We rent sorting equipment to parcel depots for their busy seasons, and our units are trucked, knocked about and run by temporary staff. We need a parcel sorting mobile robot that takes a parcel at a loading station, drives a coded floor grid and discharges it sideways into a chute.

1. Parcels: up to 600 x 400 x 400 mm and 20 kg, discharged to either side in 1.5 s at most.
2. Stations and chutes exist. Transfer height is 1,000 mm. Chute lips stand 325 mm from the lane's centreline on both sides, and the robot must not touch them, even with a full parcel at its edge.
3. At most 650 mm long in the lane, and able to turn on the spot inside an 850 mm circle.
4. At least 2 m/s with a full parcel. Floors are resin-coated, with dips of up to 3 mm; it must still drive and brake there.
5. People cross the grid. It must stop by itself for a person ahead and meet ISO 3691-4. A stop button must be in reach from the front and the rear.
6. 1.5 hours of work after at most 15 minutes on our docks. These give 30 A at a voltage we can set, through four 7 mm contacts in a diamond on a 26 mm circle, centred 92 mm above the floor.
7. Protection IP54: dust, and splashes from floor cleaning.
8. At most 85 kg, for our tail lifts.
9. One person must be able to roll a dead robot aside. Our field staff must change a drive wheel or the battery with hand tools, in 15 minutes each.
10. 1,500 robots a year, at a purchase price of about 6,000 euros each.

**Design reasoning**

**What the chutes and the floor ask for**

The hard case is a 20 kg parcel at the edge of the deck, 1 m up, on a narrow robot. That is 200 N x 0.3 m = 60 N m of heel, and the chute lip is close by. The second case is braking with a full parcel while one wheel stands in a 3 mm dip. The two pull against each other: the first wants a stiff undercarriage, the second a soft one.

For the discharge I weigh a tilting tray against a cross belt. A 600 mm tray pivoted in the middle and tipped 30 degrees drops its low edge 150 mm below the transfer height, and it can't draw a parcel on. A belt does both at 1,000 mm, so it's a belt. The deck is 600 mm across the lane, which leaves 25 mm to each lip.

A full body up to the deck would add about 1.3 m² of skin, some 4.5 kg at 3 mm, and deep moulds. I take a low round base, one column and a thin deck. The base is 560 mm across, cut to two flats 480 mm apart. The drive wheels sit on the centreline, so the robot turns about its column, and the floor camera looks down at that same point.

**Keeping the tyres down and the deck upright**

With rigidly mounted wheels and castors, a dip takes the load off a drive wheel. So each 125 mm wheel hangs on its own swing arm, with its pivot 140 mm ahead and a coil spring 85 mm behind the axle. The spring is shortened from 112 to 75 mm; at 3.4 N/mm that is 125 N. Through the lever of 225/140 it gives 200 N at the tyre, and the drive unit's own weight brings this to about 250 N. Travel is 8 mm each way.

A laden robot weighs 95 kg. Stopping at 1 m/s² takes 95 x 1 / 2 = 48 N a tyre. The pivot is 41 mm up, so braking takes 41/140 of that pull off the tyre: 48 / (250 - 14) asks for a grip of 0.20.

Now the heel. Four castors stand 95 mm either side of the centreline and carry 932 - 500 = 432 N laden, so they hold 41 N m at most. The other 19 N m would fall on the springs: 2 x 8,800 N/m x 0.2225² = 870 N m/rad, or 1.25 degrees, which is 22 mm at the belt, before the leaning weight adds to it. That uses up nearly the whole gap. I therefore tie the arms together with a flat spring-steel bar, 6 mm thick with a waist 14 mm wide. I estimate that it holds the deck's shift to 7 to 10 mm. At its full width of 27.5 mm it would be over twice as stiff in twist and would rob the low tyre. With the waist I estimate 185 N left on a tyre in a 3 mm dip, which asks for a grip of 48 / (185 - 14) = 0.28. A ramp of 1.5 m/s² would ask for 71 / (185 - 21) = 0.43, which is a lot on a wet floor. The gentler ramp is the price of the tie bar.

The chassis is one grey iron sand casting. A welded frame would need the same seats milled after welding, and at 1,500 a year a pattern pays. The weight is useful too: the springs fix the tyres' load, so every kilogram saved here comes off the castors that keep the deck upright. Stock is left on the seats, the walls have draft, and the underside edges are bevelled where hands lift.

**Drive**

Each wheel has a 400 W servo with a holding brake and an 8:1 planetary wheel reducer. That 1 m/s² stop needs 48 N x 0.0625 m = 3.0 N m; 9.6 N m is rated and 28 N m is peak. At the top speed of 2 m/s the motor turns at 2,450 of its permitted 4,500 rpm. The reducer's bearings carry 1 kN radially against 250 N at rest. Its flange carries the wheel, so I need no axle of my own. The arms are steel plate, cut, faced and bored; one part serves left and right.

**The deck, 85 mm deep under the belt**

A separate motor with a toothed belt would need room beside the frame, so the drive is a 50 mm motor roller. With belt friction taken as 0.3, a 20 kg parcel drags 60 N, or about 1.6 N m. Starting it at 2 m/s² adds 40 N, 2.6 N m in all for half a second. The roller gives 2.5 N m rated and 5 peak. At 1 m/s the parcel travels the 600 mm that clears it in about 0.85 s.

The frame is two 3 mm aluminium side plates, cut flat, with four sawn aluminium bars between them. The belt slides on 1.5 mm stainless sheet. Steel end strips guard the nips, and the idler's strip moves with it when the belt is tightened.

The column is a 100 x 3 mm aluminium tube welded to a foot disc and a head plate, with four gussets at each end. The 60 N m puts only 2.8 MPa on the tube (section modulus 21,500 mm³). The diameter is there for shoves, and for the harness and its plug inside. Four steel posts carry the disc from the chassis, so no load passes through the covers.

**Covers for rental use**

Shells, end panels, fascias and guards are injection moulded. To serve the price, one shell design and one guard design are each used front and rear. The end panels, which take the knocks, are polycarbonate; the rest is PC-ABS. Brackets and trays are cut sheet, folded where needed, with no tools of their own. That the robot survives knocks and trucking isn't shown: both need trials, and the truck's straps need a place to grip.

**Power, stopping and cables**

The pack is 50.4 V and 12 Ah, about 605 Wh. Fifteen minutes at 30 A returns 7.5 Ah, or 378 Wh, which allows 250 W on average over 1.5 hours. With a rolling drag of 2 percent, rolling takes 932 N x 0.02 x 2 m/s = 37 W. The docks must be set to 57.4 V.

A safety scanner looks forward through a slot in the front panel. Its field grows with speed: at 2 m/s the response (0.3 m), the ramp at 1 m/s² (2 m) and 0.1 m of margin make 2.4 m, and I set 2.6 m. At 2.5 m/s the same sum gives 3.6 m, beyond the scanner's 3 m, so the top speed is held to 2 m/s.

The power and controller boards sit in a gasketed box with sealed sockets, the deck's board sits under a gasketed hood, and the light boards are varnished. Each wheel drive feeds the motor on the other side, so a long free span of cable takes up the arm's travel. The column's harness hangs in a loose helix, and this slack lets the head plug be drawn out.

**Building and servicing it**

Castors go on first, then the finished drive units, the springs, tie bar, posts and battery tray. The column follows, then the electronics drawer from the front and the pack from the rear. The covers close the base. The deck is built on a bench and lowered onto the column, where two dowels locate it and eight screws hold it.

With the robot propped up, a wheel comes off outward through its arch after eight screws. For the battery, the rear cover (six screws), the charge port (two) and the pack's own two come off. The fuses are reached by sliding the drawer out.

**Check against the brief**

1. Parcel size: met across the belt, 400 mm on 426. Lengthwise a 600 mm parcel fills the 600 mm deck, and any overhang comes off the 25 mm to the lip; how well the belt centres it must be measured. 20 kg, and discharge in about 0.85 s: within the motor roller's ratings by calculation, to be tested.
2. Transfer height: met, 1,000 mm at rest; a full parcel at the edge lowers that edge by 2 to 3 mm. Chute gap: 25 mm at rest and about 15 mm with a parcel at the edge, on a level floor; to be tested, with steering error included. Missed if both castors on that side stand in a 3 mm dip: the deck then leans at least 3/190 x 1,000 = 16 mm in all and, with steering error, can touch the lip. That error may use at most 25 - 16 = 9 mm, so the deck must be shortened at each end by whatever lean and error together measure beyond 25 mm, plus the thickness of the contact edges in point 5; long parcels then overhang, and small ones must be tried across the wider gap.
3. Met: 561 mm long over the charging contacts, 757 mm turning circle. The contact edges in point 5 may add up to 650 - 561 = 89 mm to the length and (850 - 757) / 2 = 46 mm to the turning radius.
4. Speed: met on motor ratings, 2 m/s. Driving steadily in a 3 mm dip: met, 9 N of pull on 185 N is a grip of 0.05. Braking in a 3 mm dip: to be tested, on a wet floor too. It asks for a grip of 0.28, and if the robot slides, it can hit someone. On a slicker floor the ramp must be gentler and the field longer: the scanner's 3 m allow 2² / (2 x 2.6) = 0.77 m/s², a grip of 0.21.
5. Stop buttons: met, 944 mm up in the front and rear fascias. In the base's rear panel the rear one would be only 124 mm up and take a stoop, while ISO 13850 advises at least 600 mm. ISO 3691-4: missed behind the robot and at the deck's corners; the rest is to be tested. The scanner covers neither reversing nor the deck's corners in a turn, so those moves must be slow and assessed. Someone there can still be struck: contact edges at the rear and the deck's corners must stop it, with both speeds capped by the safety controller. The cap and the edges' thickness are to be worked out, and the edges must let the dock reach the charging contacts and the chute sensors see out. The room for the scanner (50 x 50 x 68 mm) and the safety controller is tight for safety-rated units, and must be checked before ordering.
6. To be tested. Rolling and the 24 V supply take at most 37 + 48 = 85 of the 250 W; the rest must cover starts, belt, losses and the charging current's fall near 57.4 V. Contacts: met in size and place; two serve as pilots, and whether the docks are wired so must be asked of the buyer.
7. To be tested. The covers only shed splashes; the sealed units and housings do the protecting.
8. Met: 75 kg of 85, which leaves 10 kg for the contact edges.
9. To be tested. The reset button frees the brakes of a stopped robot; a dead one needs 24 V at a socket under the deck. The source for that, and a jack for the wheel change, aren't in the model yet. The battery change is the slower job.
10. Not costed; quotes for 1,500 a year must be added up against the 6,000 euros before release. The shared shells, guards and arms, the single casting and the untooled sheet parts serve the price.

The model that follows has no contact edges yet, and its deck isn't shortened. The edges hold up its release; the deck's length must be settled before its tools are ordered.

design.py (build123d, millimetres) builds the pieces and their assembly, and ends with product, the parts list, where each made piece names the folder of its shop programs. Its other words: bodies: what moves as one, the first standing still; joins: how the copies of a body hold; joints: a tree, each at 0 in the pose drawn; stops: copies that meet at the end of a range; couples: gears, screws, belts and cables; rolls: how it runs on the floor; springs: their two ends; cables: drawn only; order: each copy with the way it comes from, and how far; show: about six seconds of the product at work; along: threaded on before the wire is fixed; carries: the load of its use; yearly: how many are made in a year; spec: the ratings, loads, sizes and flows of such a product; drives: what moves each axis; tools: tool points with their payload. Part 1 of 4:

FILE: design.py
"""Parcel sorting robot: differential-drive base, fixed column, cross belt. The front is -X, the axle lies along Y."""
from functools import cache
from math import asin, atan2, copysign, cos, degrees, radians, sin, sqrt, tan

from build123d import *


# ---- Base skin
BASE_R, BASE_HALF = 280, 240  # a circle with two flats
CLEARANCE, RIM_Z, BASE_TOP = 16, 51, 178
SHELL_Z, WALL, DRAFT, SEAM = RIM_Z + 1.5, 3, 1, 0.3
SHUT_DRAFT = 3  # edges along which a mould's halves shut on each other lean by this
CROWN_FALL, SHOULDER_R, CHEEK_R = 5, 14, 10
DISC_R, DISC_T, DISC_GAP = 200, 8, 3
DISC_Z = BASE_TOP - DISC_T
LEDGE_R, LEDGE_Z, DRIP_Z, GUTTER_WALL = 191, DISC_Z - 3.5, DISC_Z - 1, 2.4  # a gutter under the disc's edge, which it doesn't touch
ARCH_R, ARCH_Z = 70, 66
SEAM_RIB_W, SEAM_RIB_T = 2, 2  # behind the seam over each wheel: its width, and how far it stands in at the shoulder
PANEL_TOP, PANEL_ANGLE, PANEL_CORNER, PANEL_WAIST = 159, 58, 24, 75  # the angle holds at the waist's height
SKIRT_SCREW_Z, SKIRT_HOLE, SIDE_SCREW_X, PANEL_SCREW_ANGLE = 63, 4.8, 81, 45
PILLAR_Y, PILLAR_Z, PILLAR_L = 218, 72, 100  # under the top screws
SHELL_BOSS_R = (5.5, 6)  # at its face and its root
RAMP_L, RAMP_W, RAMP_ANGLE = 11, 7, 15  # lifts a shell onto its pillars as it slides in
TAB_Z, TAB_T, TABS = 146, 2.4, [(259, 50), (259, -50), (172, 200), (172, -200)]  # panel fixings
TAB_HOLE = 3.8  # takes up the scatter of both mouldings
FIN_ANGLES, FIN_Z, FIN_T = [22, 30, 37], 152, 1.8  # back the panel's top edge against a knock
LAMP_Y0, LAMP_Y1, LAMP_Z, LAMP_H = 68, 198, 123, 10
LAMP_ANGLE, LAMP_BACK, LAMP_FOOT, LAMP_TAP = 30, 262, 256, 8  # back of the light guide
SLOT_W, SLOT_H, SCAN_Z = 116, 18, 91
SCOOP_ANGLE, SCOOP_SLOPE, SCOOP_FADE, SCOOP_SHIFT = 42, 30, 22, 9  # the pocket round each light: the angle it is laid out from, its walls, where it runs out, and how far its floor is off centre
SCOOP = [(-105, 77), (62, 102), (62, 147), (-105, 153)]  # along the panel from that angle, and height
SPLITTER_X, SPLITTER_Z, SPLITTER_HOLES = 264, 150, [(-11, 0), (11, 0)]  # on the front panel, for the lights' plug
RECESS_ANGLE, RECESS_R, RECESS_Z, RECESS_W, RECESS_H = 29.5, 264, 124, 62, 36
BUTTON_PITCH, STOP_HOLE, POWER_HOLE, RESET_HOLE = 32, 22.3, 19.2, 16.2  # IEC 60947-5-1 panel holes
CHARGE_Z, CHARGE_D, CONTACT_R, CONTACT_D = 92, 44, 13, 7

# ---- Column
TUBE_D, TUBE_WALL = 100, 3
DECK_Z, HEAD_T, HEAD_X, HEAD_Y = 915, 5, 220, 306
TUBE_L = DECK_Z - HEAD_T - BASE_TOP
GUSSET_W, GUSSET_H, GUSSET_T, GUSSET_TOE, GUSSET_R = 74, 115, 5, 3, 150
POST_R, POST_PITCH = 148, 24
DIAGONALS = [45, 135, 225, 315]
HARNESS_HOLE, DISC_DOWEL, HEAD_SINK = 50, (5.2, 4.8), 11.2

# ---- Deck skin
DECK_HALF, DECK_TOP, BELT_Z = 300, 1027, 1000
PLATE_X, COVER_DEPTH, COVER_WALL = 218, 27, 2.5
COVER_EDGE_R, COVER_ROUND = 3.5, COVER_WALL / 2  # the face's edge, and the inside corners
KEEL_Y, KEEL_ANGLE, GUARD_R, END_BEVEL = 226, 12, 20, 14
SEAM_Z, DIP_Z, DIP_Y0, DIP_Y1 = 999, 970, 128, 191  # at the covers' rim
BAR_L, BAR_H, BAR_T, BAR_Z = 250, 10, 5, 977
OVAL_Y, OVAL_Z, OVAL_L, OVAL_W, OVAL_PITCH, OVAL_SEAT = 227, 974, 34, 16, 19, 20
DECK_STOP_Z = 944
STOP_PROPS = [(y, z) for y in (-22, 22) for z in (926, 960)]  # carry a blow on the stop button into the side plate
EYE_Y, EYE_Z, EYE_W, EYE_H = 293, 976, 7, 20
GUARD_SCREWS, GUARD_SCREW_Z = [-205, 0, 205], 1012
STRIP_Y, STRIP_FOOT, STRIP_TOP, STRIP_T = 298, 936, 955.5, 2
BELT_W, BELT_T, ROLLER_D, ROLLER_Y = 426, 2, 50, 271
ROLLER_Z = BELT_Z - BELT_T - ROLLER_D / 2

# ---- Wheels
TYRE_D, TYRE_W, HUB_D, HUB_PCD, HUB_SCREWS, HUB_PILOT = 125, 35, 98, 28, 8, 14
AXLE_Z = TYRE_D / 2
TYRE_Y = BASE_HALF - TYRE_W
CASTOR_X, CASTOR_Y, CASTOR_D, CASTOR_W = 186, 95, 50, 40

# ---- Chassis casting
CAST_DRAFT, STOCK, PARTING_Z, RIM_T = 1.5, 2, 20, 10
CAST_BEVEL = 2  # on the underside's edges at the wheels and castors, where the robot is lifted
FLOOR_Z, TROUGH_Z, SPOT_Z, PAD_Z, POST_Z, TRAY_Z = 28, 21.5, 31.5, 31, 35, 76
NOTCH_Y, VIEW_SIZE = 168, (80, 64)  # the camera sees 116 x 93 of the floor through this opening
CASTOR_Z, CASTOR_TRAIL, CASTOR_BOLT, POCKET_R, SEAT_R = 66, 14, 25, 47, 45
POST_W, POST_T, POST_TAP, POST_SINK, DOWEL_D, DOWEL_IN, TAP_DEPTH = 45, 20, 17, (15, 9), 5, 8, 9.5
CAMERA_FEET, SHELF_FEET, WEB_Z = [(52, 18)], [(57, 120), (57, 154)], 70
SCANNER_FEET, CHARGE_FEET, CHARGE_REST = [(-241, -37), (-241, 37)], [(233, -19), (233, 19)], (208, 0)
STRAP_FOOT, EAR_FOOT, DRAWER_FOOT, DRAWER_REST = (64, 90), (CASTOR_X, 90), (-CASTOR_X, 110), (-95, 55)  # under the two trays
FIXTURE_HOLE, FIXTURE_D = (125, 35), 6.5  # hold the casting on the mill, and drain it

# ---- Suspension and wheel drive
# Each arm swings on its own pin, under its own spring, so both tyres keep their load on a warped floor. The tie bar is a soft anti-roll spring between the arms.
ARM_L, ARM_Y, ARM_T, ARM_RING, ARM_EYE, LUG_H, PIVOT_Z = 140, 179, 20, 42, 13, 16, 41
FORK_PLAY, FORK_Z, BUSH_D, ARM_STOCK = 2, 26, 16, 1
PIN_D, PIN_L, PIN_FLATS, PIN_PITCH, PIN_TAP = 12, 58, 9, 42, 12.5
TIE_X, TIE_Z, TIE_W, TIE_T, TIE_PITCH, TIE_TAP = -64, 54, 27.5, 6, 13, 13
TIE_WAIST, TIE_WAIST_L, TIE_BLEND = 14, 316, 30  # the length that twists, and the radius that leads into it
SPRING_X, SPRING_D, SPRING_WIRE, SPRING_COILS, SPRING_FREE = 85, 32, 3, 10, 112
BOLT_D, BOLT_L, BOLT_THREAD = 10, 120, 13  # ISO 7379 shoulder screw, M8
SEAT_D, SEAT_T, SEAT_SPIGOT, SEAT_SINK, SEAT_BORE = 33, 4, 3, 2, 16
BUMP_H, BUMP_TRAVEL, GUIDE_HOLE, CAP_T = 7, 13, 15, 4
SWING = round(degrees(asin(BUMP_TRAVEL / (ARM_L + SPRING_X))), 1)  # 8 mm up and down at the tyre
REDUCER_D, REDUCER_PCD, REDUCER_BACK, REDUCER_NOSE, RATIO = 60, 70, 35, 47, 8
MOTOR_SIZE, MOTOR_PILOT, MOTOR_PCD, MOTOR_SHAFT, MOTOR_SHAFT_L = 60, 50, 70, 14, 30  # 60 mm servo flange
MOTOR_L, BRAKE_L, ENCODER_L = 66, 28, 16
COLLET_D, COLLET_L, COLLET_SLIT, COLLET_SCREW_X, COLLET_SEAT, ACCESS_D = 31, 12, 1, 11, 5, 8  # the reducer's clamp hub, and the way to its screw
HUB_WEB_Z, HUB_WEB, TREAD_T, SIDEWALL = ARM_Y + REDUCER_NOSE - TYRE_Y, 7, 7, 4
KEY_PCD, KEY_D, KEY_COUNT = 104, 3.5, 12  # the tyre is moulded through these holes of the rim

# ---- What the base carries
SHEET_T, SQUEEZED = 2, 0.7  # foam sits at 0.7 of its thickness
SHELF_Z, SHELF_Y, SHELF_HALF, DRIVE_HOLES = 110, 137, SHELF_FEET[0][0] - 11, (28, 18)
RESISTOR_Z, RESISTOR_HOLES = 74, [(-10.7, -19.9), (10.7, 19.9)]  # 50 W aluminium case
CAMERA_Z, CAMERA_HOLES = 72, (16, 16)
SCANNER_X, SCANNER_Z, SCANNER_HOLES = SCANNER_FEET[0][0], 44, (20, 20)
CHARGE_X, CHARGE_L, CHARGE_HOLES, CHARGE_PILOT, CHARGE_BACK = 256, 23, (19, 19), 40, 5
CHARGE_SOCKET_AT, CHARGE_SOCKET_TURN = (155, 161), -145  # on the battery's tray, beside the pack's way out
BATTERY_X, BATTERY_L, BATTERY_W, BATTERY_H, EAR_T, STRAP_T, PAD_T, PAD_L = 138, 172, 152, 80, 2, 1.5, 3, 60
BATTERY_Z, BOARD_T, BOARD_Z = TRAY_Z + SHEET_T, 1.6, TRAY_Z + 8
STOP_TAB_X, STOP_TAB_W, STOP_TAB_TOP = BATTERY_X - BATTERY_L / 2 - 0.2, 80, 136  # ends the pack's way in, and carries its connector
DOCK_Z, DOCK_SIZE, DOCK_NOSE, DOCK_HOLES, DOCK_SINK = 118, (64, 24, 14), (40, 16, 10), [(-27, 0), (27, 0)], 6.72
POWER_AT, POWER_SIZE, CONTROLLER_AT, CONTROLLER_SIZE = (-96, 0), (84, 144), (-176, 0), (66, 144)
CONTACTOR_AT, SAFETY_AT, ACCESSORY_EAR = (-172, 160), (-172, -154), 27
LED_SIZE, LED_HOLE_X = (120, 20), 52
FRAME_WALL, SEAL_W, SEAL_T = 2, 8, 3  # of the boards' housings
BOX_AT, BOX_SIZE, BOX_SPACER = (-131.5, 0), (156, 144), 50  # round both boards
BOX_LID_Z = BOARD_Z + BOARD_T + BOX_SPACER
BOX_TOP = BOX_LID_Z - SQUEEZED * SEAL_T
SOCKET_D, SOCKET_BACK, ELBOW_AT, ELBOW_L = 23, 9, 31, 22  # M23 circular connectors
# Insert, coding, and the angle between the two keys of each: no plug enters another's socket
CODINGS = {"battery": ("Power", "A", 40), "contactor": ("Power", "B", 80), "drives": ("Power", "C", 120), "charge": ("Power", "D", 160),
           "safety": ("Signal", "E", 200), "base": ("Signal", "F", 240), "column": ("Signal", "G", 280)}
HEAD_SOCKET_D, HEAD_SOCKET_BACK, HEAD_PLUG_L = 30, 14, 50
SIDE_SOCKET_X, SIDE_SOCKET_Z, FRONT_SOCKET_Y, FRONT_SOCKET_Z = (-182, -150), 104, 48, 116
ANTENNA_Y, ANTENNA_Z, ANTENNA_D = 26, 122, 6.35  # SMA bulkhead

# ---- Conveyor frame and rollers
PLATE_T, PAN_T, BED_T, BED_FLANGE, BED_X, BED_Y = 3, 1.5, 1.5, 12, 202, 239
MEMBER_Y, MEMBER_W, MEMBER_H, MEMBER_PITCH, MEMBER_TAP = 138, 30, 20, 16, 15
MEMBER_Z, CARRIER_Z = BELT_Z - BELT_T - BED_FLANGE - MEMBER_H / 2, DECK_Z + PAN_T + MEMBER_H / 2
BED_SCREWS, HEAD_SCREWS, PAN_SCREWS = [-170, -57, 57, 170], [-90, -30, 30, 90], [-185, 185]
PAN_END, LIP_EDGE, LIP_AT, STRIP_SCREWS, TAB_SCREW_H = 68, 49, 56, [52, 64], 12  # up the pan's slope from its bend, and above it
LIP_HALF, LIP_SCREWS, LIP_SLOT_W, STRIP_FORK = 210, [-150, 150], 3.4, 11  # a strip's lip, the pan's slots for its screws, and half the width of its forks
ROLLER_L, ROLLER_WALL, CAP_SEAT, CAP_IN, CAP_OUT, GUIDE_H = 404, 2, 47, 12, 12, 3
SHAFT_D, JOURNAL_D, FLATS, BEARING_AT = 16, 12, 10, 203
BEARING_D, BEARING_W = 28, 8  # 6001
DRUM_PLUG_END, SHAFT_END, STATOR_L = 224, 233, 170
CLAMP_Y, CLAMP_SIZE = 258, (46, 40, 12)  # holds the drum motor's shaft against turning
FRAME_DOWEL, HEAD_DOWEL_IN = DOWEL_D + 0.05, 6
TENSIONER_Y, TENSIONER_SIZE, TENSIONER_L, TENSIONER_PITCH = -242, 12, 40, 26
SLACKEN, TIGHTEN = 9.5, 4.5  # the idler's travel from where it is drawn
BEAM_Y, BEAM_PITCH, CHUTE_Y, CHUTE_PITCH = 250, 20, 287, 24
PORT_Y, PORT_Z, PORT_SIZE, DECK_LEDS = 60, 932, (54, 17), [-62, 62]
DECK_BOARD_AT, DECK_BOARD_SIZE, DECK_BOARD_Z = (-110, 0), (64, 130), DECK_Z + 6
HOOD_AT, HOOD_SIZE, HOOD_SPACER = (-106, 0), (88, 134), 12  # round the deck board
HOOD_LID_Z = DECK_BOARD_Z + BOARD_T + HOOD_SPACER
HOOD_TOP = HOOD_LID_Z - SQUEEZED * SEAL_T
ENTRY_L, ENTRY_H, DECK_LANE = 112, 12, DECK_BOARD_Z + 5.5  # the strips that seal and grip the leads, and the height of these
BELT_DRIVE_AT, BELT_DRIVE_HOLES = (115, 60), (28, 44)
RELEASE_AT, RELEASE_D = (125, -6), 12  # under the deck: 24 V from outside frees the brakes of a dead robot

COLUMN_LEADS = [((-4, -10), 6), ((-4, 10), 6), ((15, 0), 3.5)]  # place in the tube, and diameter

# ---- Sockets, each from the middle of its board
POWER_SOCKETS = {"battery": (28, 54), "contactor": (28, 14), "deck power": (10, -12), "right drive": (10, -28), "left drive": (10, -44), "drive stop": (-1, -36),
                 "safety": (16, -60), "deck link": (-5, 6), "stop circuit": (-18, 6), "controller": (-31, 16), "coil": (-26, 62)}
FUSE_AT = (28, 34)
CONTROLLER_SOCKETS = {"power": (24, 16), "battery": (25, 34), "harness": (25, -18), "radio 1": (-12, -52), "radio 2": (10, -58)}
DECK_FRONT_SOCKETS = {"left chute": -50, "left beam": -36, "left light": -22, "stop": 0, "right light": 22, "right beam": 36, "right chute": 50}  # y along the edge
DECK_REAR_SOCKETS = {"left beam": -50, "left light": -37, "right light": -25, "right beam": -12, "link": 12, "stop": 29, "belt drive": 46}

PITCH = {3: 0.5, 4: 0.7, 5: 0.8, 6: 1, 8: 1.25}  # ISO metric coarse


# ================================================================ Helpers
UP = (Align.CENTER, Align.CENTER, Align.MIN)
DOWN = (Align.CENTER, Align.CENTER, Align.MAX)


def both(x, y):
    """The four mirror images of a point."""
    return [(sx * x, sy * y) for sx in (1, -1) for sy in (1, -1)]


def radial(angle, r, z):
    """An upright plane at radius r that faces outward; its y is up."""
    c, s = cos(radians(angle)), sin(radians(angle))
    return Plane(origin=(r * c, r * s, z), x_dir=(-s, c, 0), z_dir=(c, s, 0))


def blended(points, blends):
    """The lines round a polygon; blends are (index of a square corner, how far a smooth blend reaches along each side)."""
    reach, ps = dict(blends), [Vector(*p) for p in points]
    ends = [[p + (q - p).normalized() * reach.get(k, 0) for q in (ps[k - 1], ps[(k + 1) % len(ps)])] for k, p in enumerate(ps)]
    with BuildLine() as line:
        for k, p in enumerate(ps):
            Line(ends[k - 1][1], ends[k][0])
            if k in reach:
                Bezier(ends[k][0], p, ends[k][1], weights=[1, sqrt(0.5), 1])
    return line.edges()


def outline(points, plane=Plane.XY, rounds=(), blends=()):
    """A closed sketch through points; rounds are (index of a corner, radius)."""
    with BuildSketch() as sketch:
        with BuildLine():
            add(blended(points, blends)) if blends else Polyline(*points, close=True)
        make_face()
        for k, r in rounds:
            fillet(sketch.vertices().sort_by_distance((*points[k], 0))[0], r)
    face = sketch.face()
    return plane * (face if face.normal_at().Z > 0 else -face)


def turned(points, rounds=(), blends=()):
    """A solid of revolution about Z from (radius, z) points."""
    with BuildPart() as part:
        revolve(outline(points, Plane.XZ, rounds, blends), Axis.Z)
    return part.part


def drafted(w, h, r, height, plane, angle):
    """A rounded block that stands on plane and narrows by the draft angle."""
    with BuildPart() as part:
        with BuildSketch(plane):
            RectangleRounded(w, h, r)
        extrude(amount=height, taper=angle)
    return part.part


def corners(shape):
    """The edges at which two faces meet at an angle."""
    normals = {}
    for face in shape.faces():
        for edge in face.edges():
            normals.setdefault(edge, []).append(face.normal_at(edge @ 0.5))
    return ShapeList(edge for edge, pair in normals.items() if pair[0].get_angle(pair[-1]) > 5)


def lean(height, angle=DRAFT):
    return height * tan(radians(angle))


def wall_r(z):
    """Outer radius of the base's skin at a height."""
    return BASE_R - lean(z - SHELL_Z)


# ================================================================ Base skin
@cache
def base_body(inset=0):
    """The base above the chassis rim, or the room inside a wall of that thickness."""
    low = SHELL_Z - bool(inset)
    seat_r, edge_z = DISC_R + DISC_GAP + GUTTER_WALL * bool(inset), BASE_TOP - CROWN_FALL - inset
    gutter = [(4, WALL / 2 + inset)] + [(3, WALL / 2)] * bool(inset)
    with BuildPart() as part:
        add(turned([(0, low), (wall_r(low) - inset, low), (wall_r(edge_z) - inset, edge_z), (seat_r, BASE_TOP - inset),
                    (seat_r - 0.5, LEDGE_Z - inset), (0, LEDGE_Z - inset)], [(2, SHOULDER_R - inset)], gutter))
        half, top = BASE_HALF - inset, BASE_TOP + 5
        flats = [(-half - lean(10), SHELL_Z - 10), (half + lean(10), SHELL_Z - 10), (half - lean(top - SHELL_Z), top), (lean(top - SHELL_Z) - half, top)]
        extrude(outline(flats, Plane.YZ), BASE_R + 10, both=True, mode=Mode.INTERSECT)
        cheeks = [f for f in part.faces().filter_by(GeomType.PLANE) if abs(f.normal_at().Y) > 0.9]
        fillet([e for f in cheeks for e in f.edges() if e.center().Z > low + 1], CHEEK_R - inset)
    return part.part


@cache
def panel_window(inset=0):
    """The sector that an end panel fills."""
    low = SHELL_Z - 10
    slope, shift = tan(radians(PANEL_ANGLE)), (inset - lean(PANEL_WAIST - low, SHUT_DRAFT)) / cos(radians(PANEL_ANGLE))
    with BuildPart() as part:
        sector = [(100, shift - 100 * slope), (350, shift - 350 * slope), (350, 350 * slope - shift), (100, 100 * slope - shift)]
        extrude(outline(sector, Plane.XY.offset(low)), PANEL_TOP - inset - low, taper=SHUT_DRAFT)
        fillet([e for e in part.edges().group_by(Axis.Z)[-1] if abs(e.center().Y) > 1], PANEL_CORNER - inset)
    return part.part


@cache
def wheel_arches():
    with BuildPart() as part:
        with BuildSketch(Plane.XZ):
            with BuildLine():
                arch = CenterArc((0, ARCH_Z), ARCH_R, SHUT_DRAFT, 180 - 2 * SHUT_DRAFT)
                foot = (arch @ 0).X + lean((arch @ 0).Y - 30, SHUT_DRAFT)
                Polyline(arch @ 1, (-foot, 30), (foot, 30), arch @ 0)
            make_face()
        extrude(amount=BASE_R + 20, both=True)
    return part.part


SEAM_PLANE = Plane(origin=(SEAM, 0, ARCH_Z + ARCH_R), z_dir=(1, 0, -lean(1)))


@cache
def shell_blank():
    """One half of the base, solid, with the gutter's lip and the seats of its top screws."""
    with BuildPart() as part:
        add(base_body())
        add(turned([(0, LEDGE_Z - 1), (LEDGE_R + 5, LEDGE_Z - 1), (LEDGE_R + 5, LEDGE_Z), (LEDGE_R + 2.6, LEDGE_Z), (LEDGE_R + 2.2, DRIP_Z), (0, DRIP_Z)], blends=[(3, WALL / 2)]))
        split(bisect_by=SEAM_PLANE)
        with Locations(*[(SIDE_SCREW_X, y, PILLAR_Z + PILLAR_L + WALL) for y in (PILLAR_Y, -PILLAR_Y)]):
            Cone(4.4, 5, 4, align=UP, mode=Mode.SUBTRACT)
    return part.part


@cache
def fin(root):
    """Hangs from the shell's crown, 0.4 behind the panel."""
    edge, foot, top = wall_r(FIN_Z) - WALL - 0.4, FIN_T / 2, FIN_T / 2 + lean(root - FIN_Z, 0.6)
    with BuildPart() as part:
        extrude(outline([(edge - 7, FIN_Z), (edge - 0.1, FIN_Z), (edge, PANEL_TOP), (edge + 1.2, PANEL_TOP), (edge + 1.2, PANEL_TOP + 4), (edge - 6, root), (edge - 16, root)], Plane.XZ), FIN_T, both=True)
        extrude(outline([(-foot, FIN_Z), (foot, FIN_Z), (top, root), (-top, root)], Plane.YZ), BASE_R, both=True, mode=Mode.INTERSECT)
    return part.part


def seam_ribs():
    """Back the seam over each wheel, and grow toward the shoulder."""
    foot, top = ARCH_Z + ARCH_R - 4, BASE_TOP - CROWN_FALL - 1
    inside = BASE_HALF - WALL - lean(foot - SHELL_Z)
    with BuildPart() as part:
        for s in (-1, 1):
            extrude(outline([(s * (inside + 1), foot), (s * inside, foot), (s * (inside - SEAM_RIB_T - lean(top - foot)), top), (s * (inside + 1), top)], Plane.YZ), 2 * SEAM_RIB_W + 2, dir=(1, 0, 0))
        split(bisect_by=SEAM_PLANE.offset(SEAM_RIB_W), keep=Keep.BOTTOM)
        add(shell_blank(), mode=Mode.INTERSECT)
    return part.part


def ramp():
    """Leads up to a screw boss from the seam's side."""
    rise = lean(RAMP_L, RAMP_ANGLE)
    with BuildPart() as part:
        extrude(outline([(-4, 0), (-4, rise), (-SHELL_BOSS_R[1] - RAMP_L, rise), (-SHELL_BOSS_R[1], 0)], Plane.XZ), RAMP_W, both=True)
        extrude(outline([(-RAMP_W / 2, 0), (RAMP_W / 2, 0), (RAMP_W / 2 + 0.3, rise), (-RAMP_W / 2 - 0.3, rise)], Plane.YZ), -2 * RAMP_L, dir=(1, 0, 0), mode=Mode.INTERSECT)
    return part.part


@cache
def shell_moulding():
    with BuildPart() as part:
        add(shell_blank())
        add(base_body(WALL), mode=Mode.SUBTRACT)
        add(seam_ribs())
        add(panel_window(), mode=Mode.SUBTRACT)
        add(wheel_arches(), mode=Mode.SUBTRACT)
        with Locations((0, 0, LEDGE_Z - 2 * WALL)):
            Cone(LEDGE_R + 0.3, LEDGE_R - 0.3, 3 * WALL, align=UP, mode=Mode.SUBTRACT)
        with Locations(*[(SIDE_SCREW_X, y, PILLAR_Z + PILLAR_L) for y in (PILLAR_Y, -PILLAR_Y)]):
            Cone(*SHELL_BOSS_R, WALL - 0.5, align=UP)
            add(ramp())
            Cylinder(2.25, 10, mode=Mode.SUBTRACT)
        root = BASE_TOP - CROWN_FALL - 1.4
        for x, y in TABS:
            add(drafted(TAB_T + 0.5, 13, 0.8, root - TAB_Z + 6, Plane(origin=(x - TAB_T / 2, y, root), x_dir=(1, 0, 0), z_dir=(0, 0, -1)), 0.6))
        add([Rot(Z=s * angle) * fin(root) for angle in FIN_ANGLES for s in (-1, 1)])
    return part.part


def make_shell():
    with BuildPart() as part:
        add(shell_moulding())
        with Locations(*[Plane.YZ.offset(x) * Pos(y, TAB_Z) for x, y in TABS]):
            Cylinder(TAB_HOLE / 2, 8, mode=Mode.SUBTRACT)
        with Locations(*[Plane.XZ.offset(y) * Pos(SIDE_SCREW_X, SKIRT_SCREW_Z) for y in (BASE_HALF, -BASE_HALF)]):
            Cylinder(SKIRT_HOLE / 2, 10, mode=Mode.SUBTRACT)
    return part.part


def drum(inset):
    """The cone of the base's side wall, carried on above and below."""
    low, high = SHELL_Z - 60 - inset, BASE_TOP + 40 + inset
    return turned([(0, low), (wall_r(low) - inset, low), (wall_r(high) - inset, high), (0, high)])


def recess(side, grow):
    """The flared pocket round the buttons of the rear panel."""
    floor = radial(side * RECESS_ANGLE, RECESS_R - grow, RECESS_Z)
    depth = 18 + grow
    with BuildPart() as part:
        with BuildSketch(floor):
            RectangleRounded(RECESS_W + grow, RECESS_H + 1.3 * grow, 4 + grow)
        with BuildSketch(floor.offset(depth)):
            RectangleRounded(RECESS_W + grow + 1.8 * depth, RECESS_H + 1.3 * grow + 0.7 * depth, 8 + grow)
        loft(ruled=True)
        fillet(part.faces().sort_by_distance(floor.origin)[0].edges(), WALL / 2 + grow)
    return part.part


def scoop_centre(side):
    """The axis of a pocket's floor."""
    return Rot(Z=side * SCOOP_FADE) * Pos(0, -side * SCOOP_SHIFT)


def scoop(side, grow):
    """The shallow pocket round a front light: it deepens outward, and its lower edge rises."""
    with BuildPart() as part:
        sections = []
        for r in (BASE_R - 24, BASE_R + 2):
            flare = lean(r - BASE_R, SCOOP_SLOPE) + grow / cos(radians(SCOOP_SLOPE))
            corners = [(side * (u + flare * (u > 0)), z + (flare if z > LAMP_Z else -flare)) for u, z in SCOOP]
            sections.append(outline(corners, radial(side * SCOOP_ANGLE, r, 0), [(1, 4 + grow), (2, 10 + grow)]))
        loft(sections, ruled=True)
        add(Pos(scoop_centre(side).position) * drum(grow), mode=Mode.SUBTRACT)
    return part.part


@cache
def panel_face(end):
    """All that lies behind the outer face of the front or rear panel."""
    with BuildPart() as part:
        add(drum(0))
        for side in ((1,) if end == "rear" else (1, -1)):
            add(recess(side, 0) if end == "rear" else scoop(side, 0), mode=Mode.SUBTRACT)
    return part.part


@cache
def panel_moulding(end):
    bosses = [Plane.YZ.offset(x) * Pos(y, TAB_Z) for x, y in TABS]
    if end == "front":
        bosses += [Plane.YZ.offset(SPLITTER_X) * Pos(y, SPLITTER_Z) for y, _ in SPLITTER_HOLES]
    with BuildPart() as room:
        add(drum(WALL))
        for side in ((1,) if end == "rear" else (1, -1)):
            add(recess(side, WALL) if end == "rear" else scoop(side, WALL), mode=Mode.SUBTRACT)
        if end == "rear":
            fillet(room.faces().filter_by(GeomType.CONE).sort_by(SortBy.AREA)[-1].edges().filter_by(lambda e: SHELL_Z < e.center().Z < PANEL_TOP and e.geom_type != GeomType.LINE), WALL / 2)
        with Locations(*bosses):
            Cone(3, 3.4, 24, align=UP, mode=Mode.SUBTRACT)
    with BuildPart() as part:
        add(panel_face(end))
        add(panel_window(SEAM), mode=Mode.INTERSECT)
        split(bisect_by=Plane.XY.offset(SHELL_Z))
        add(room.part, mode=Mode.SUBTRACT)
        with Locations(*bosses):
            Cone(1.25, 1.15, 10, align=UP, mode=Mode.SUBTRACT)
        if end == "rear":
            with Locations(Plane.YZ.offset(BASE_R - 10) * Pos(0, CHARGE_Z)):
                Cone(CHARGE_D / 2 + 1.3, CHARGE_D / 2 + 1, 12, align=UP, mode=Mode.SUBTRACT)
        else:
            with BuildSketch(Plane.YZ.offset(BASE_R - 16)):
                with Locations((0, SCAN_Z)):
                    RectangleRounded(SLOT_W, SLOT_H, 6)
            extrude(amount=18, taper=2, mode=Mode.SUBTRACT)
            for side in (1, -1):
                with BuildSketch(Plane.YZ.offset(180)):
                    with Locations((side * (LAMP_Y0 + LAMP_Y1) / 2, LAMP_Z)):
                        Rectangle(LAMP_Y1 - LAMP_Y0 + 0.4, LAMP_H + 0.5)
                extrude(amount=100, mode=Mode.SUBTRACT)
    return part.part


PANEL_SCREWS = [radial(a, wall_r(SKIRT_SCREW_Z), SKIRT_SCREW_Z).location for a in (PANEL_SCREW_ANGLE, -PANEL_SCREW_ANGLE)]
RESET_BUTTON, POWER_BUTTON = [radial(RECESS_ANGLE, RECESS_R, RECESS_Z).location * Pos(s * BUTTON_PITCH / 2, 0) for s in (-1, 1)]
BUTTON_HOLES = [(RESET_BUTTON, RESET_HOLE), (POWER_BUTTON, POWER_HOLE)]


def make_front_panel():
    with BuildPart() as part:
        add(panel_moulding("front"))
        with Locations(*PANEL_SCREWS):
            Cylinder(SKIRT_HOLE / 2, 10, mode=Mode.SUBTRACT)
    return part.part


def make_rear_panel():
    with BuildPart() as part:
        add(panel_moulding("rear"))
        for place, d in [(screw, SKIRT_HOLE) for screw in PANEL_SCREWS] + BUTTON_HOLES:
            with Locations(place):
                Cylinder(d / 2, 8, mode=Mode.SUBTRACT)
    return part.part


def base_light_blank():
    """A curved light guide with two feet for its board; its face follows the panel into the pocket."""
    with BuildPart() as part:
        with BuildSketch():
            Circle(wall_r(LAMP_Z) + 0.3)
            with Locations(scoop_centre(1)):
                Circle(wall_r(LAMP_Z) + 0.3, mode=Mode.INTERSECT)
            with Locations(Rot(Z=LAMP_ANGLE) * Pos(LAMP_BACK + 20, 0)):
                Rectangle(40, 200, mode=Mode.INTERSECT)
            with Locations(*[Rot(Z=LAMP_ANGLE) * Pos(LAMP_BACK, y) for y in (-LED_HOLE_X, LED_HOLE_X)]):
                Rectangle(2 * (LAMP_BACK - LAMP_FOOT), 9)
            with Locations((BASE_R / 2, (LAMP_Y0 + LAMP_Y1) / 2)):
                Rectangle(BASE_R, LAMP_Y1 - LAMP_Y0, mode=Mode.INTERSECT)
        extrude(amount=LAMP_H / 2, both=True)
    return part.part


def make_base_light():
    with BuildPart() as part:
        add(base_light_blank())
        with Locations(*[radial(LAMP_ANGLE, LAMP_FOOT, 0).location * Pos(p) * Rot(X=180) for p in LED_HOLES]):
            add(tapped(3, LAMP_TAP), mode=Mode.SUBTRACT)
    return part.part


# ================================================================ Deck skin: x along the belt, y up, z outward
def deck_outline(inset=0, z=0):
    half, low, slope = DECK_HALF - inset, DECK_Z + inset, tan(radians(KEEL_ANGLE))
    knee = KEEL_Y - inset * tan(radians(KEEL_ANGLE / 2))
    end = low + (half - knee) * slope
    points = [(-knee, low), (knee, low), (half, end), (half, DECK_TOP - inset), (-half, DECK_TOP - inset), (-half, end)]
    return outline(points, Plane.XY.offset(z), [(3, GUARD_R - inset), (4, GUARD_R - inset)])


@cache
def cover_body(inset=0):
    """Fascia and guard as one, or the room inside them."""
    low, top = -bool(inset), COVER_DEPTH - inset
    with BuildPart() as part:
        extrude(deck_outline(inset, low), top - low, taper=DRAFT)
        if not inset:
            fillet(part.edges().group_by(Axis.Z)[-1], COVER_EDGE_R)
        for side in (1, -1):
            split(bisect_by=Plane(origin=(side * (DECK_HALF - END_BEVEL - inset * sqrt(2)), 0, COVER_DEPTH), z_dir=(-side, 0, -1)))
        if inset:
            fillet(corners(part.part).filter_by(lambda e: e.center().Z > 0), COVER_ROUND)
    return part.part


def below_seam(drop, z=-2):
    """All that lies under the seam between fascia and guard, the seam lowered by drop."""
    shift, far = drop * 0.22, DECK_HALF + 20
    seam = [(far, SEAM_Z - drop), (DIP_Y1 + shift, SEAM_Z - drop), (DIP_Y0 + shift, DIP_Z - drop)]
    points = [(-far, DECK_Z - 20), (far, DECK_Z - 20), *seam, *[(-x, y) for x, y in reversed(seam)]]
    with BuildPart() as part:
        extrude(outline(points, Plane.XY.offset(z), [(k, 20) for k in (3, 4, 5, 6)]), COVER_DEPTH + 6, taper=SHUT_DRAFT)
    return part.part


OVAL_SCREWS = [(y, OVAL_Z + k * OVAL_PITCH / 2) for y in (-OVAL_Y, OVAL_Y) for k in (-1, 1)]


def oval(x, grow):
    with BuildPart() as part:
        with BuildSketch(Plane.XY.offset(OVAL_SEAT + COVER_WALL - grow)):
            with Locations((x, OVAL_Z)):
                SlotOverall(OVAL_L - 3 + 1.5 * grow, OVAL_W - 3 + 1.5 * grow, rotation=90)
        extrude(amount=5.5, taper=-15)
        fillet(part.edges().group_by(Axis.Z)[0], COVER_ROUND + grow)
    return part.part


@cache
def fascia_face(end):
    """All that lies behind the outer face of the front or rear fascia."""
    with BuildPart() as part:
        add(cover_body())
        add(below_seam(0), mode=Mode.INTERSECT)
        add([oval(x, 0) for x in (-OVAL_Y, OVAL_Y)], mode=Mode.SUBTRACT)
        if end == "front":
            for x in (-EYE_Y, EYE_Y):
                add(drafted(EYE_W + 0.8, EYE_H + 0.8, 2, COVER_DEPTH - 12, Plane(origin=(x, EYE_Z, COVER_DEPTH), x_dir=(1, 0, 0), z_dir=(0, 0, -1)), SHUT_DRAFT), mode=Mode.SUBTRACT)
    return part.part


def fascia(end):
    with BuildPart() as lip:  # stiffens the seam and keeps the light in
        with Locations((0, SEAM_Z, COVER_DEPTH - 10)):
            Box(2 * (DECK_HALF - END_BEVEL - 4), 100, 10, align=UP)
        add(below_seam(COVER_WALL), mode=Mode.SUBTRACT)
    with BuildPart() as room:
        add(cover_body(COVER_WALL))
        add([lip.part, oval(-OVAL_Y, COVER_WALL), oval(OVAL_Y, COVER_WALL)], mode=Mode.SUBTRACT)
        fillet(corners(room.part).filter_by_position(Axis.Z, COVER_DEPTH - COVER_WALL - 0.01, COVER_DEPTH).filter_by(lambda e: abs(e.center().X) < DECK_HALF - END_BEVEL - 5), COVER_ROUND)
    with BuildPart() as part:
        add(fascia_face(end))
        add(room.part, mode=Mode.SUBTRACT)
        with Locations(*[(x, y, OVAL_SEAT) for x, y in OVAL_SCREWS]):
            Cylinder(2.25, 8, mode=Mode.SUBTRACT)
        with Locations((0, DECK_STOP_Z, COVER_DEPTH)):
            Cylinder(STOP_HOLE / 2, 8, mode=Mode.SUBTRACT)
        with Locations(*[(x, y, PLATE_T + 0.2) for x, y in STOP_PROPS]):
            Cone(3.3, 3.6, COVER_DEPTH - PLATE_T - 1, align=UP)
            Cone(2, 1.7, COVER_DEPTH - PLATE_T - 3, align=UP, mode=Mode.SUBTRACT)
    return part.part


def make_front_fascia():
    return fascia("front")


def make_rear_fascia():
    return fascia("rear")


def make_guard():
    with BuildPart() as part:
        add(cover_body())
        add([cover_body(COVER_WALL), below_seam(-SEAM)], mode=Mode.SUBTRACT)
        with Locations(*[(x, GUARD_SCREW_Z, PLATE_T) for x in GUARD_SCREWS]):
            Cone(3.3, 3.6, COVER_DEPTH - PLATE_T - 1, align=UP)
            Cone(1.45, 1.2, COVER_DEPTH - PLATE_T - 3, align=UP, mode=Mode.SUBTRACT)
        with BuildSketch(Plane.XY.offset(COVER_DEPTH)):
            with Locations((0, BAR_Z)):
                SlotOverall(BAR_L + 0.8, BAR_H + 0.3)
        extrude(amount=-2 * COVER_WALL, mode=Mode.SUBTRACT)
    return part.part


def make_deck_light():
    with BuildPart() as part:
        with BuildSketch():
            SlotOverall(BAR_L, BAR_H)
        extrude(amount=BAR_T)
    return part.part


# ================================================================ Holes and folds
def tap_drill(d):
    return round(d - PITCH[d] + 0.01, 1)


def drill_depth(d, depth):
    """How deep the full drill diameter goes for a thread of that depth."""
    return depth + 2 * PITCH[d]


def point(d):
    """Length of a 118 degree drill point."""
    return d / 2 / tan(radians(59))


@cache
def tapped(d, depth):
    """A blind tapped hole, from z = 0 down."""
    r, deep = tap_drill(d) / 2, drill_depth(d, depth)
    return turned([(0, 1), (d / 2, 1), (d / 2, -depth), (r, -depth), (r, -deep), (0, -deep - point(2 * r))])


@cache
def reamed(d, depth, spare=1):
    """A blind reamed hole, from z = 0 down; the drill goes deeper by spare."""
    r = d / 2 - 0.1
    return turned([(0, 1), (d / 2, 1), (d / 2, -depth), (r, -depth), *[(r, -depth - spare)] * bool(spare), (0, -depth - spare - point(2 * r))])


def bent(points, t, plane):
    """The section of a sheet folded along a centre line, each bend with an inside radius of one thickness."""
    line = [Vector(*p) for p in points]
    ways = [(b - a).normalized() for a, b in zip(line, line[1:])]
    left, right, rounds = [], [], []
    for k, p in enumerate(line):
        a, b = ways[max(k - 1, 0)], ways[min(k, len(ways) - 1)]
        mitre = Vector(-(a + b).Y, (a + b).X) * (t / 2 / (1 + a.dot(b)))
        left.append(tuple(p + mitre)[:2])
        right.append(tuple(p - mitre)[:2])
        if 0 < k < len(ways):
            inner, outer = (k, 2 * len(line) - 1 - k)[::1 if a.cross(b).Z > 0 else -1]
            rounds += [(inner, t), (outer, 2 * t)]
    return outline(left + right[::-1], plane, rounds)


def hat(half, height, foot, t, plane):
    """The section of a hat bracket: half its outer width, its height and the reach of its feet."""
    leg = half - t / 2
    return bent([(-foot, t / 2), (-leg, t / 2), (-leg, height - t / 2), (leg, height - t / 2), (leg, t / 2), (foot, t / 2)], t, plane)


def around(at, points):
    return [(at[0] + x, at[1] + y) for x, y in points]


def pair(x, y):
    """A point and its mirror image on the other side."""
    return [(x, -y), (x, y)]


def on_circle(d, count, start=0):
    return [(d / 2 * cos(radians(start + 360 * k / count)), d / 2 * sin(radians(start + 360 * k / count))) for k in range(count)]


def board_holes(size, rows=3):
    return [(x * (size[0] / 2 - 4.5), y * (size[1] / 2 - 4.5)) for x in (-1, 1) for y in ((-1, 0, 1) if rows == 3 else (-1, 1))]


# ================================================================ Chassis
CASTORS = both(CASTOR_X, CASTOR_Y)
CASTOR_SCREWS = [p for c in CASTORS for p in around(c, both(CASTOR_BOLT, CASTOR_BOLT))]
POSTS = [Rot(Z=a) * Pos(POST_R, 0) * Rot(Z=90) for a in DIAGONALS]
POST_SCREWS = [tuple((post * Pos(x, 0)).position)[:2] for post in POSTS for x in (-POST_PITCH / 2, POST_PITCH / 2)]
DOWELS = [tuple(post.position)[:2] for post in POSTS[::2]]
INNER_PADS = [p for foot in CAMERA_FEET + SHELF_FEET for p in both(*foot)]
LOW_PADS, SCANNER_SEAT = INNER_PADS + CHARGE_FEET, SCANNER_Z - SHEET_T
TRAY_BOSSES, DOME_SCREWS = pair(*STRAP_FOOT) + pair(*DRAWER_REST), pair(*EAR_FOOT) + pair(*DRAWER_FOOT)
PILLARS = both(SIDE_SCREW_X, PILLAR_Y)
SPRINGS = [(SPRING_X, s * (ARM_Y + ARM_T / 2)) for s in (-1, 1)]
FORK_Y0, FORK_Y1 = ARM_Y - FORK_PLAY, ARM_Y + ARM_T + FORK_PLAY
PIVOTS = [(-ARM_L, y) for _, y in SPRINGS]
PIN_SCREWS, SADDLE_Z = [(x, y + k * PIN_PITCH / 2) for x, y in PIVOTS for k in (-1, 1)], PIVOT_Z - PIN_FLATS / 2
FORK_END = -ARM_L - 24
LUG_INSET, LUG_FOOT = WALL + 0.5, RIM_Z + 0.5  # the faces that the covers are screwed to are milled
SKIRT_HOLES = [radial(a + turn, BASE_R - LUG_INSET, SKIRT_SCREW_Z) for turn in (0, 180) for a in (PANEL_SCREW_ANGLE, -PANEL_SCREW_ANGLE)]
SKIRT_HOLES += [Plane(origin=(x, y * (BASE_HALF - LUG_INSET), SKIRT_SCREW_Z), z_dir=(0, y, 0)) for x, y in both(SIDE_SCREW_X, 1)]


def tub(profile, rounds=()):
    """A solid with the base's plan; profile gives (inset from the outline, z) from the bottom up."""
    with BuildPart() as part:
        add(turned([(0, profile[0][1]), *[(BASE_R - i, z) for i, z in profile], (0, profile[-1][1])], [(k + 1, r) for k, r in rounds]))
        across = [(BASE_HALF - i, z) for i, z in profile]
        flats = outline(across + [(-y, z) for y, z in reversed(across)], Plane.YZ, [(j, r) for k, r in rounds for j in (k, 2 * len(profile) - 1 - k)])
        extrude(flats, BASE_R + 10, both=True, mode=Mode.INTERSECT)
    return part.part


def boss(r, top):
    """A round cast boss with a flared foot."""
    foot = r + lean(top - FLOOR_Z, 2 * CAST_DRAFT)
    return turned([(0, FLOOR_Z - 1), (foot + 4, FLOOR_Z - 1), (foot + 4, FLOOR_Z - 0.2), (foot, FLOOR_Z), (r, top), (0, top)], [(3, 3)])


def castor_core():
    """The room of one castor, with the core's print below it."""
    ceiling = CASTOR_Z - STOCK
    return turned([(0, -10), (POCKET_R, -10), (POCKET_R + 1.5 + CAST_BEVEL, CLEARANCE), (POCKET_R + 1.5, CLEARANCE + CAST_BEVEL), (POCKET_R, ceiling), (0, ceiling)], [(4, 2)])

@cache
def chassis_casting():
    """The tub as it leaves the sand, with stock on every seat."""
    floor = Plane.XY.offset(FLOOR_Z - 1)
    with BuildPart() as lugs:
        for x, y in both(SIDE_SCREW_X + 1, PILLAR_Y + 7):
            add(drafted(28, 36, 4, PILLAR_Z + STOCK - FLOOR_Z + 1, floor.moved(Pos(x, y)), CAST_DRAFT))
        for a in DIAGONALS:
            add(drafted(24, 22, 4, PILLAR_Z - FLOOR_Z, Plane(Rot(Z=a) * Pos(BASE_R - 8, 0, FLOOR_Z - 1)), CAST_DRAFT))
        for x, y in CASTORS:  # webs from the domes to the rim, which back the panels' lower edge
            add(drafted(26, 56, 4, WEB_Z - FLOOR_Z + 1, Plane(Rot(Z=degrees(atan2(y, x))) * Pos(BASE_R - 14, 0, FLOOR_Z - 1)), CAST_DRAFT))
        add(tub([(LUG_INSET - STOCK - lean(PILLAR_Z - FLOOR_Z + 2, CAST_DRAFT), FLOOR_Z - 2), (LUG_INSET - STOCK + lean(10, CAST_DRAFT), PILLAR_Z + 10)]), mode=Mode.INTERSECT)
    with BuildPart() as part:
        rim = lean(RIM_Z - PARTING_Z, CAST_DRAFT)
        add(tub([(4, CLEARANCE), (-0.3, PARTING_Z), (rim - 0.3, RIM_Z)]))
        add(tub([(RIM_T + rim, FLOOR_Z), (RIM_T, RIM_Z + 1)], [(0, 3)]), mode=Mode.SUBTRACT)
        add(lugs.part)
        with Locations(*CASTORS):
            add(boss(POCKET_R + 6, TRAY_Z + STOCK))
        with Locations(*TRAY_BOSSES):
            add(boss(8, TRAY_Z + STOCK))
        with Locations(*SCANNER_FEET):
            add(boss(7, SCANNER_SEAT + STOCK))
        with Locations(*[(x, y, FLOOR_Z - 1) for x, y in LOW_PADS + [CHARGE_REST]]):
            Cone(9.5, 7, PAD_Z + STOCK - FLOOR_Z + 1, align=UP)
        with Locations(*[(x, y, FLOOR_Z - 1) for x, y in SPRINGS]):
            Cone(11, 9.5, SPOT_Z + STOCK - FLOOR_Z + 1, align=UP)
        for post in POSTS:
            add(drafted(POST_W + 5, POST_T + 5, 6, POST_Z + STOCK - FLOOR_Z + 1, Plane(post * Pos(0, 0, FLOOR_Z - 1)), 3))
        for s in (-1, 1):
            for y in (FORK_Y0 + STOCK - 10, FORK_Y1 - STOCK + 10):
                add(drafted(28, 20, 3, PIVOT_Z + 3 - FLOOR_Z + 1, floor.moved(Pos(-ARM_L, s * y)), CAST_DRAFT))
            add(drafted(68, 166, 6, 8, Plane.XY.offset(TROUGH_Z).moved(Pos(0, s * 103)), -30), mode=Mode.SUBTRACT)
            notch, middle = (2 * ARCH_R - 3, 100, 8), Pos(0, s * (NOTCH_Y + 50))
            add(drafted(*notch, 70, Plane.XY.offset(CLEARANCE - 1).moved(middle), -CAST_DRAFT), mode=Mode.SUBTRACT)
            add(drafted(*notch, CAST_BEVEL + 1, Plane(middle * Pos(0, 0, CLEARANCE + CAST_BEVEL) * Rot(X=180)), -45), mode=Mode.SUBTRACT)
        with Locations(*CASTORS):
            add(castor_core(), mode=Mode.SUBTRACT)
        parting = Plane.XY.offset(PARTING_Z)
        add([drafted(*VIEW_SIZE, 10, 12, parting, -CAST_DRAFT), drafted(*VIEW_SIZE, 10, 5, parting.rotated((180, 0, 0)), -45)], mode=Mode.SUBTRACT)
    return part.part


def make_chassis():
    with BuildPart() as part:
        add(chassis_casting())
        for points, z, r in ((CASTORS, TRAY_Z, POCKET_R + 8), (TRAY_BOSSES, TRAY_Z, 10), (LOW_PADS + [CHARGE_REST], PAD_Z, 10), (SCANNER_FEET, SCANNER_SEAT, 10), (SPRINGS, SPOT_Z, 10)):
            with Locations(*[(x, y, z) for x, y in points]):
                Cylinder(r, STOCK + 1.5, align=UP, mode=Mode.SUBTRACT)
        with BuildSketch(Plane.XY.offset(LUG_FOOT)):
            Circle(BASE_R + 5)
            Circle(BASE_R - LUG_INSET, mode=Mode.SUBTRACT)
            with Locations(*pair(0, BASE_HALF - LUG_INSET + 5)):
                Rectangle(2 * BASE_R, 10)
        extrude(amount=TRAY_Z - LUG_FOOT, mode=Mode.SUBTRACT)
        with Locations(*[(x, y, PILLAR_Z) for x, y in PILLARS]):
            Box(36, 44, 3, align=UP, mode=Mode.SUBTRACT)
        with Locations(*[post * Pos(0, 0, POST_Z) for post in POSTS]):
            add(drafted(POST_W + 5, POST_T + 5, 6, 3, Plane.XY, 0), mode=Mode.SUBTRACT)
        with Locations(*[(FORK_END / 2, y, FORK_Z) for _, y in PIVOTS]):
            add(drafted(-FORK_END, FORK_Y1 - FORK_Y0, 8, 20, Plane.XY, 0), mode=Mode.SUBTRACT)
        with Locations(*[(x, y, SADDLE_Z) for x, y in PIVOTS]):
            Box(PIN_D, PIN_L + 4, PIN_FLATS, align=UP, mode=Mode.SUBTRACT)
        with Locations(*[(x, y, CASTOR_Z) for x, y in CASTORS]):
            Cylinder(SEAT_R, STOCK + 0.5, align=DOWN, mode=Mode.SUBTRACT)
        for points, d in ((CASTOR_SCREWS, 6), (DOME_SCREWS, 5), (POST_SCREWS, 9), (SPRINGS, 8), (both(*FIXTURE_HOLE), FIXTURE_D)):
            with Locations(*points):
                Cylinder(d / 2, TRAY_Z + 1, align=UP, mode=Mode.SUBTRACT)
        with Locations(*[(x, y, CLEARANCE) for x, y in POST_SCREWS]):
            Cylinder(POST_SINK[0] / 2, POST_SINK[1], align=UP, mode=Mode.SUBTRACT)
        for points, z, hole in ((LOW_PADS, PAD_Z, tapped(4, TAP_DEPTH)), (SCANNER_FEET, SCANNER_SEAT, tapped(4, TAP_DEPTH)), (pair(*STRAP_FOOT), TRAY_Z, tapped(5, TAP_DEPTH)),
                                (PIN_SCREWS, SADDLE_Z, tapped(5, PIN_TAP)), (PILLARS, PILLAR_Z, tapped(4, TAP_DEPTH)), (DOWELS, POST_Z, reamed(DOWEL_D, TAP_DEPTH))):
            with Locations(*[(x, y, z) for x, y in points]):
                add(hole, mode=Mode.SUBTRACT)
        with Locations(*SKIRT_HOLES):
            add(tapped(4, TAP_DEPTH), mode=Mode.SUBTRACT)
    return part.part


POST_H = DISC_Z - POST_Z


def make_post():
    with BuildPart() as part:
        Box(POST_W, POST_T, POST_H, align=UP)
        for end, thread in ((Pos(0, 0, POST_H), tapped(6, POST_TAP)), (Rot(X=180), tapped(8, POST_TAP))):
            with Locations(*[end * Pos(x, 0) for x in (-POST_PITCH / 2, POST_PITCH / 2)]):
                add(thread, mode=Mode.SUBTRACT)
            with Locations(end):
                add(reamed(DOWEL_D, DOWEL_IN), mode=Mode.SUBTRACT)
    return part.part


# ================================================================ Wheel unit: z outward along the axle
REDUCER_SCREWS, MOTOR_SCREWS, WHEEL_SCREWS = on_circle(REDUCER_PCD, 6, 30), on_circle(MOTOR_PCD, 4, 45), on_circle(HUB_PCD, HUB_SCREWS)
TYRE_KEYS, ARM_PIVOT = on_circle(KEY_PCD, KEY_COUNT), (-ARM_L, PIVOT_Z - AXLE_Z)
LUG_END, TIE_SEAT_W, SEAT_RECESS = SPRING_X + 22, TIE_W + 0.5, SEAT_D + 0.2
TIE_SCREWS = [(TIE_X + k * TIE_PITCH / 2, y) for _, y in SPRINGS for k in (-1, 1)]


def swing_arm_blank(stock=0):
    with BuildPart() as part:
        with BuildSketch(Plane.XY.offset(-stock)) as plan:
            Circle(ARM_RING)
            add(outline([*around(ARM_PIVOT, [(0, ARM_EYE - 1), (0, 1 - ARM_EYE)]), (0, -26), (0, -5)]))
            with Locations(ARM_PIVOT):
                Circle(ARM_EYE)
            with Locations((LUG_END / 2, 0)):
                RectangleRounded(LUG_END, LUG_H, 4)
            corners = ShapeList(v for v in plan.vertices() if abs(Vector(v).length - ARM_RING) < 0.01 and abs(v.Y) > 1).sort_by(Axis.X)
            fillet(corners[1:], 15)
            fillet(plan.vertices().sort_by_distance(corners[0])[0], 7)  # leaves room for the tie bar
            Circle(REDUCER_D / 2 - 1.5, mode=Mode.SUBTRACT)
        extrude(amount=ARM_T + 2 * stock)
    return part.part


def make_swing_arm():
    """Its upper edge is milled for the tie bar and for the spring's seat."""
    edge = Pos(0, 0, ARM_T / 2) * Rot(X=-90)
    with BuildPart() as part:
        add(swing_arm_blank())
        for points, d in (([(0, 0)], REDUCER_D), ([ARM_PIVOT], BUSH_D), (REDUCER_SCREWS, 5.5)):
            with Locations(*points):
                Cylinder(d / 2, ARM_T, align=UP, mode=Mode.SUBTRACT)
        chamfer([e for e in part.edges().filter_by(GeomType.CIRCLE) if e.is_closed and e.radius > 5], 0.5)
        with Locations(edge * Pos(SPRING_X, 0, LUG_H / 2 - SEAT_SINK)):
            Cylinder(GUIDE_HOLE / 2, 2 * LUG_H, mode=Mode.SUBTRACT)
            Cylinder(SEAT_RECESS / 2, LUG_H, align=UP, mode=Mode.SUBTRACT)
        with Locations(edge * Pos(TIE_X, 0, TIE_Z - AXLE_Z)):
            Box(TIE_SEAT_W, 2 * ARM_T, 5, align=UP, mode=Mode.SUBTRACT)
            with Locations((-TIE_PITCH / 2, 0), (TIE_PITCH / 2, 0)):
                add(tapped(6, TIE_TAP), mode=Mode.SUBTRACT)
    return part.part


TIE_HALF, TIE_HOLE = ARM_Y + ARM_T, 6.6
TIE_HOLES = around((-TIE_X, 0), TIE_SCREWS)


def make_tie_bar():
    """Anti-roll spring: its waist twists as one wheel rises against the other, and steadies the column while a parcel is at the belt's end."""
    with BuildPart() as part:
        with BuildSketch():
            RectangleRounded(TIE_W, 2 * TIE_HALF, 2)
            with Locations(*[(s * (TIE_WAIST / 2 + TIE_BLEND), 0) for s in (-1, 1)]):
                SlotCenterToCenter(TIE_WAIST_L, 2 * TIE_BLEND, rotation=90, mode=Mode.SUBTRACT)
        extrude(amount=TIE_T)
        with Locations(*TIE_HOLES):
            Cylinder(TIE_HOLE / 2, TIE_T, align=UP, mode=Mode.SUBTRACT)
    return part.part


BUSH_FLANGE, BUSH_L, BUSH_OD, BUSH_BORE = FORK_PLAY - 0.2, 9, BUSH_D + 0.05, PIN_D + 0.05  # pressing in closes the bore by 0.04
BUSH_PROFILE = [(BUSH_BORE / 2, -BUSH_L), (BUSH_OD / 2 - 0.4, -BUSH_L), (BUSH_OD / 2, 0.8 - BUSH_L), (BUSH_OD / 2, 0), (11, 0), (11, BUSH_FLANGE), (BUSH_BORE / 2 + 0.3, BUSH_FLANGE), (BUSH_BORE / 2, BUSH_FLANGE - 0.3)]


def make_pivot_bush():
    """It runs in grease, which the room between an arm's two bushes holds."""
    with BuildPart() as part:
        revolve(outline(BUSH_PROFILE, Plane.XZ), Axis.Z)
    return part.part


PIN_FIT, PIN_FLAT_AT, PIN_LEAD = PIN_D - 0.04, ARM_T / 2 + 1, 0.8


def make_pivot_pin():
    """Its flat ends are screwed down in two slots of the chassis."""
    with BuildPart() as part:
        Cylinder(PIN_FIT / 2, PIN_L)
        chamfer(part.edges().filter_by(GeomType.CIRCLE), PIN_LEAD)
        with Locations(*[(0, y, z) for y, z in both(PIN_FLATS / 2 + 5, PIN_FLAT_AT + 15)]):
            Box(20, 10, 30, mode=Mode.SUBTRACT)
        with Locations(*[Plane.XZ * Pos(p) for p in pair(0, PIN_PITCH / 2)]):
            Cylinder(2.75, PIN_D, mode=Mode.SUBTRACT)
    return part.part


SPRING_BORE = SPRING_D / 2 - SPRING_WIRE
SEAT_Z, SEAT_H = AXLE_Z + LUG_H / 2 - SEAT_SINK, SEAT_T + SEAT_SPIGOT
SEAT_OUTSIDE = [(SPRING_BORE - 0.8, SEAT_H), (SPRING_BORE - 0.3, SEAT_H - 0.5), (SPRING_BORE - 0.3, SEAT_T), (SEAT_D / 2, SEAT_T), (SEAT_D / 2, 0)]
BUMP_OUTSIDE = [(SPRING_BORE - 0.8, 0), (SPRING_BORE - 1.2, BUMP_H)]


def make_spring_seat():
    """Carries the whole of the coil's end turn and centres it; the recess in the arm's lug locates it."""
    with BuildPart() as part:
        revolve(outline([(SEAT_BORE / 2, SEAT_H), *SEAT_OUTSIDE, (SEAT_BORE / 2, 0)], Plane.XZ), Axis.Z)
    return part.part


def make_bump_stop():
    """Stands on the seat, inside the coil, and cushions the end of the travel."""
    with BuildPart() as part:
        revolve(outline([(SEAT_BORE / 2 + 0.3, 0), *BUMP_OUTSIDE, (SEAT_BORE / 2, BUMP_H)], Plane.XZ), Axis.Z)
    return part.part


SPRING_Z, CAP_Z = SEAT_Z + SEAT_T, SPOT_Z + BOLT_L - CAP_T
SPRING_FITTED, CAP_SPIGOT, CAP_BORE = CAP_Z - SPRING_Z, CAP_Z - SEAT_Z - SEAT_H - BUMP_H - BUMP_TRAVEL, BOLT_D + 0.2
CAP_PROFILE = [(CAP_BORE / 2, -CAP_SPIGOT), (SPRING_BORE - 2.5, -CAP_SPIGOT), (SPRING_BORE - 2, 0.5 - CAP_SPIGOT), (SPRING_BORE - 2, -6), (SPRING_BORE - 0.3, -3), (SPRING_BORE - 0.3, 0),
               (SEAT_D / 2, 0), (SEAT_D / 2, CAP_T), (CAP_BORE / 2, CAP_T)]
REBOUND_H = AXLE_Z - LUG_H / 2 - BUMP_TRAVEL - SPOT_Z


def make_spring_cap():
    with BuildPart() as part:
        revolve(outline(CAP_PROFILE, Plane.XZ), Axis.Z)
    return part.part


def make_spring():
    """3.4 N/mm, 125 N as fitted, which with the unit's weight puts 250 N on the tyre."""
    with BuildPart() as part:
        Cylinder(SPRING_D / 2, SPRING_FITTED, align=UP)
        Cylinder(SPRING_BORE, SPRING_FITTED, align=UP, mode=Mode.SUBTRACT)
    return part.part


HUB_RIM, HUB_FACE_Z = TYRE_D / 2 - TREAD_T, HUB_WEB_Z + HUB_WEB
HUB_OUTSIDE = [(HUB_D / 2, 0), (HUB_D / 2, SIDEWALL), (HUB_RIM - 1, SIDEWALL), (HUB_RIM, SIDEWALL + 1), (HUB_RIM, TYRE_W - SIDEWALL - 1), (HUB_RIM - 1, TYRE_W - SIDEWALL), (HUB_D / 2, TYRE_W - SIDEWALL), (HUB_D / 2, TYRE_W)]
HUB_DISH = [(41, TYRE_W), (39.5, TYRE_W - 1.5), (23, TYRE_W - 3), (19, HUB_FACE_Z), (HUB_PILOT / 2, HUB_FACE_Z)]  # a stepped rim, a shallow dish, and the screws' recess
HUB_HOLLOW = [(HUB_PILOT / 2, HUB_WEB_Z + 0.5), (HUB_PILOT / 2 + 0.5, HUB_WEB_Z), (38, HUB_WEB_Z), (42, HUB_WEB_Z - 4), (42, 0)]
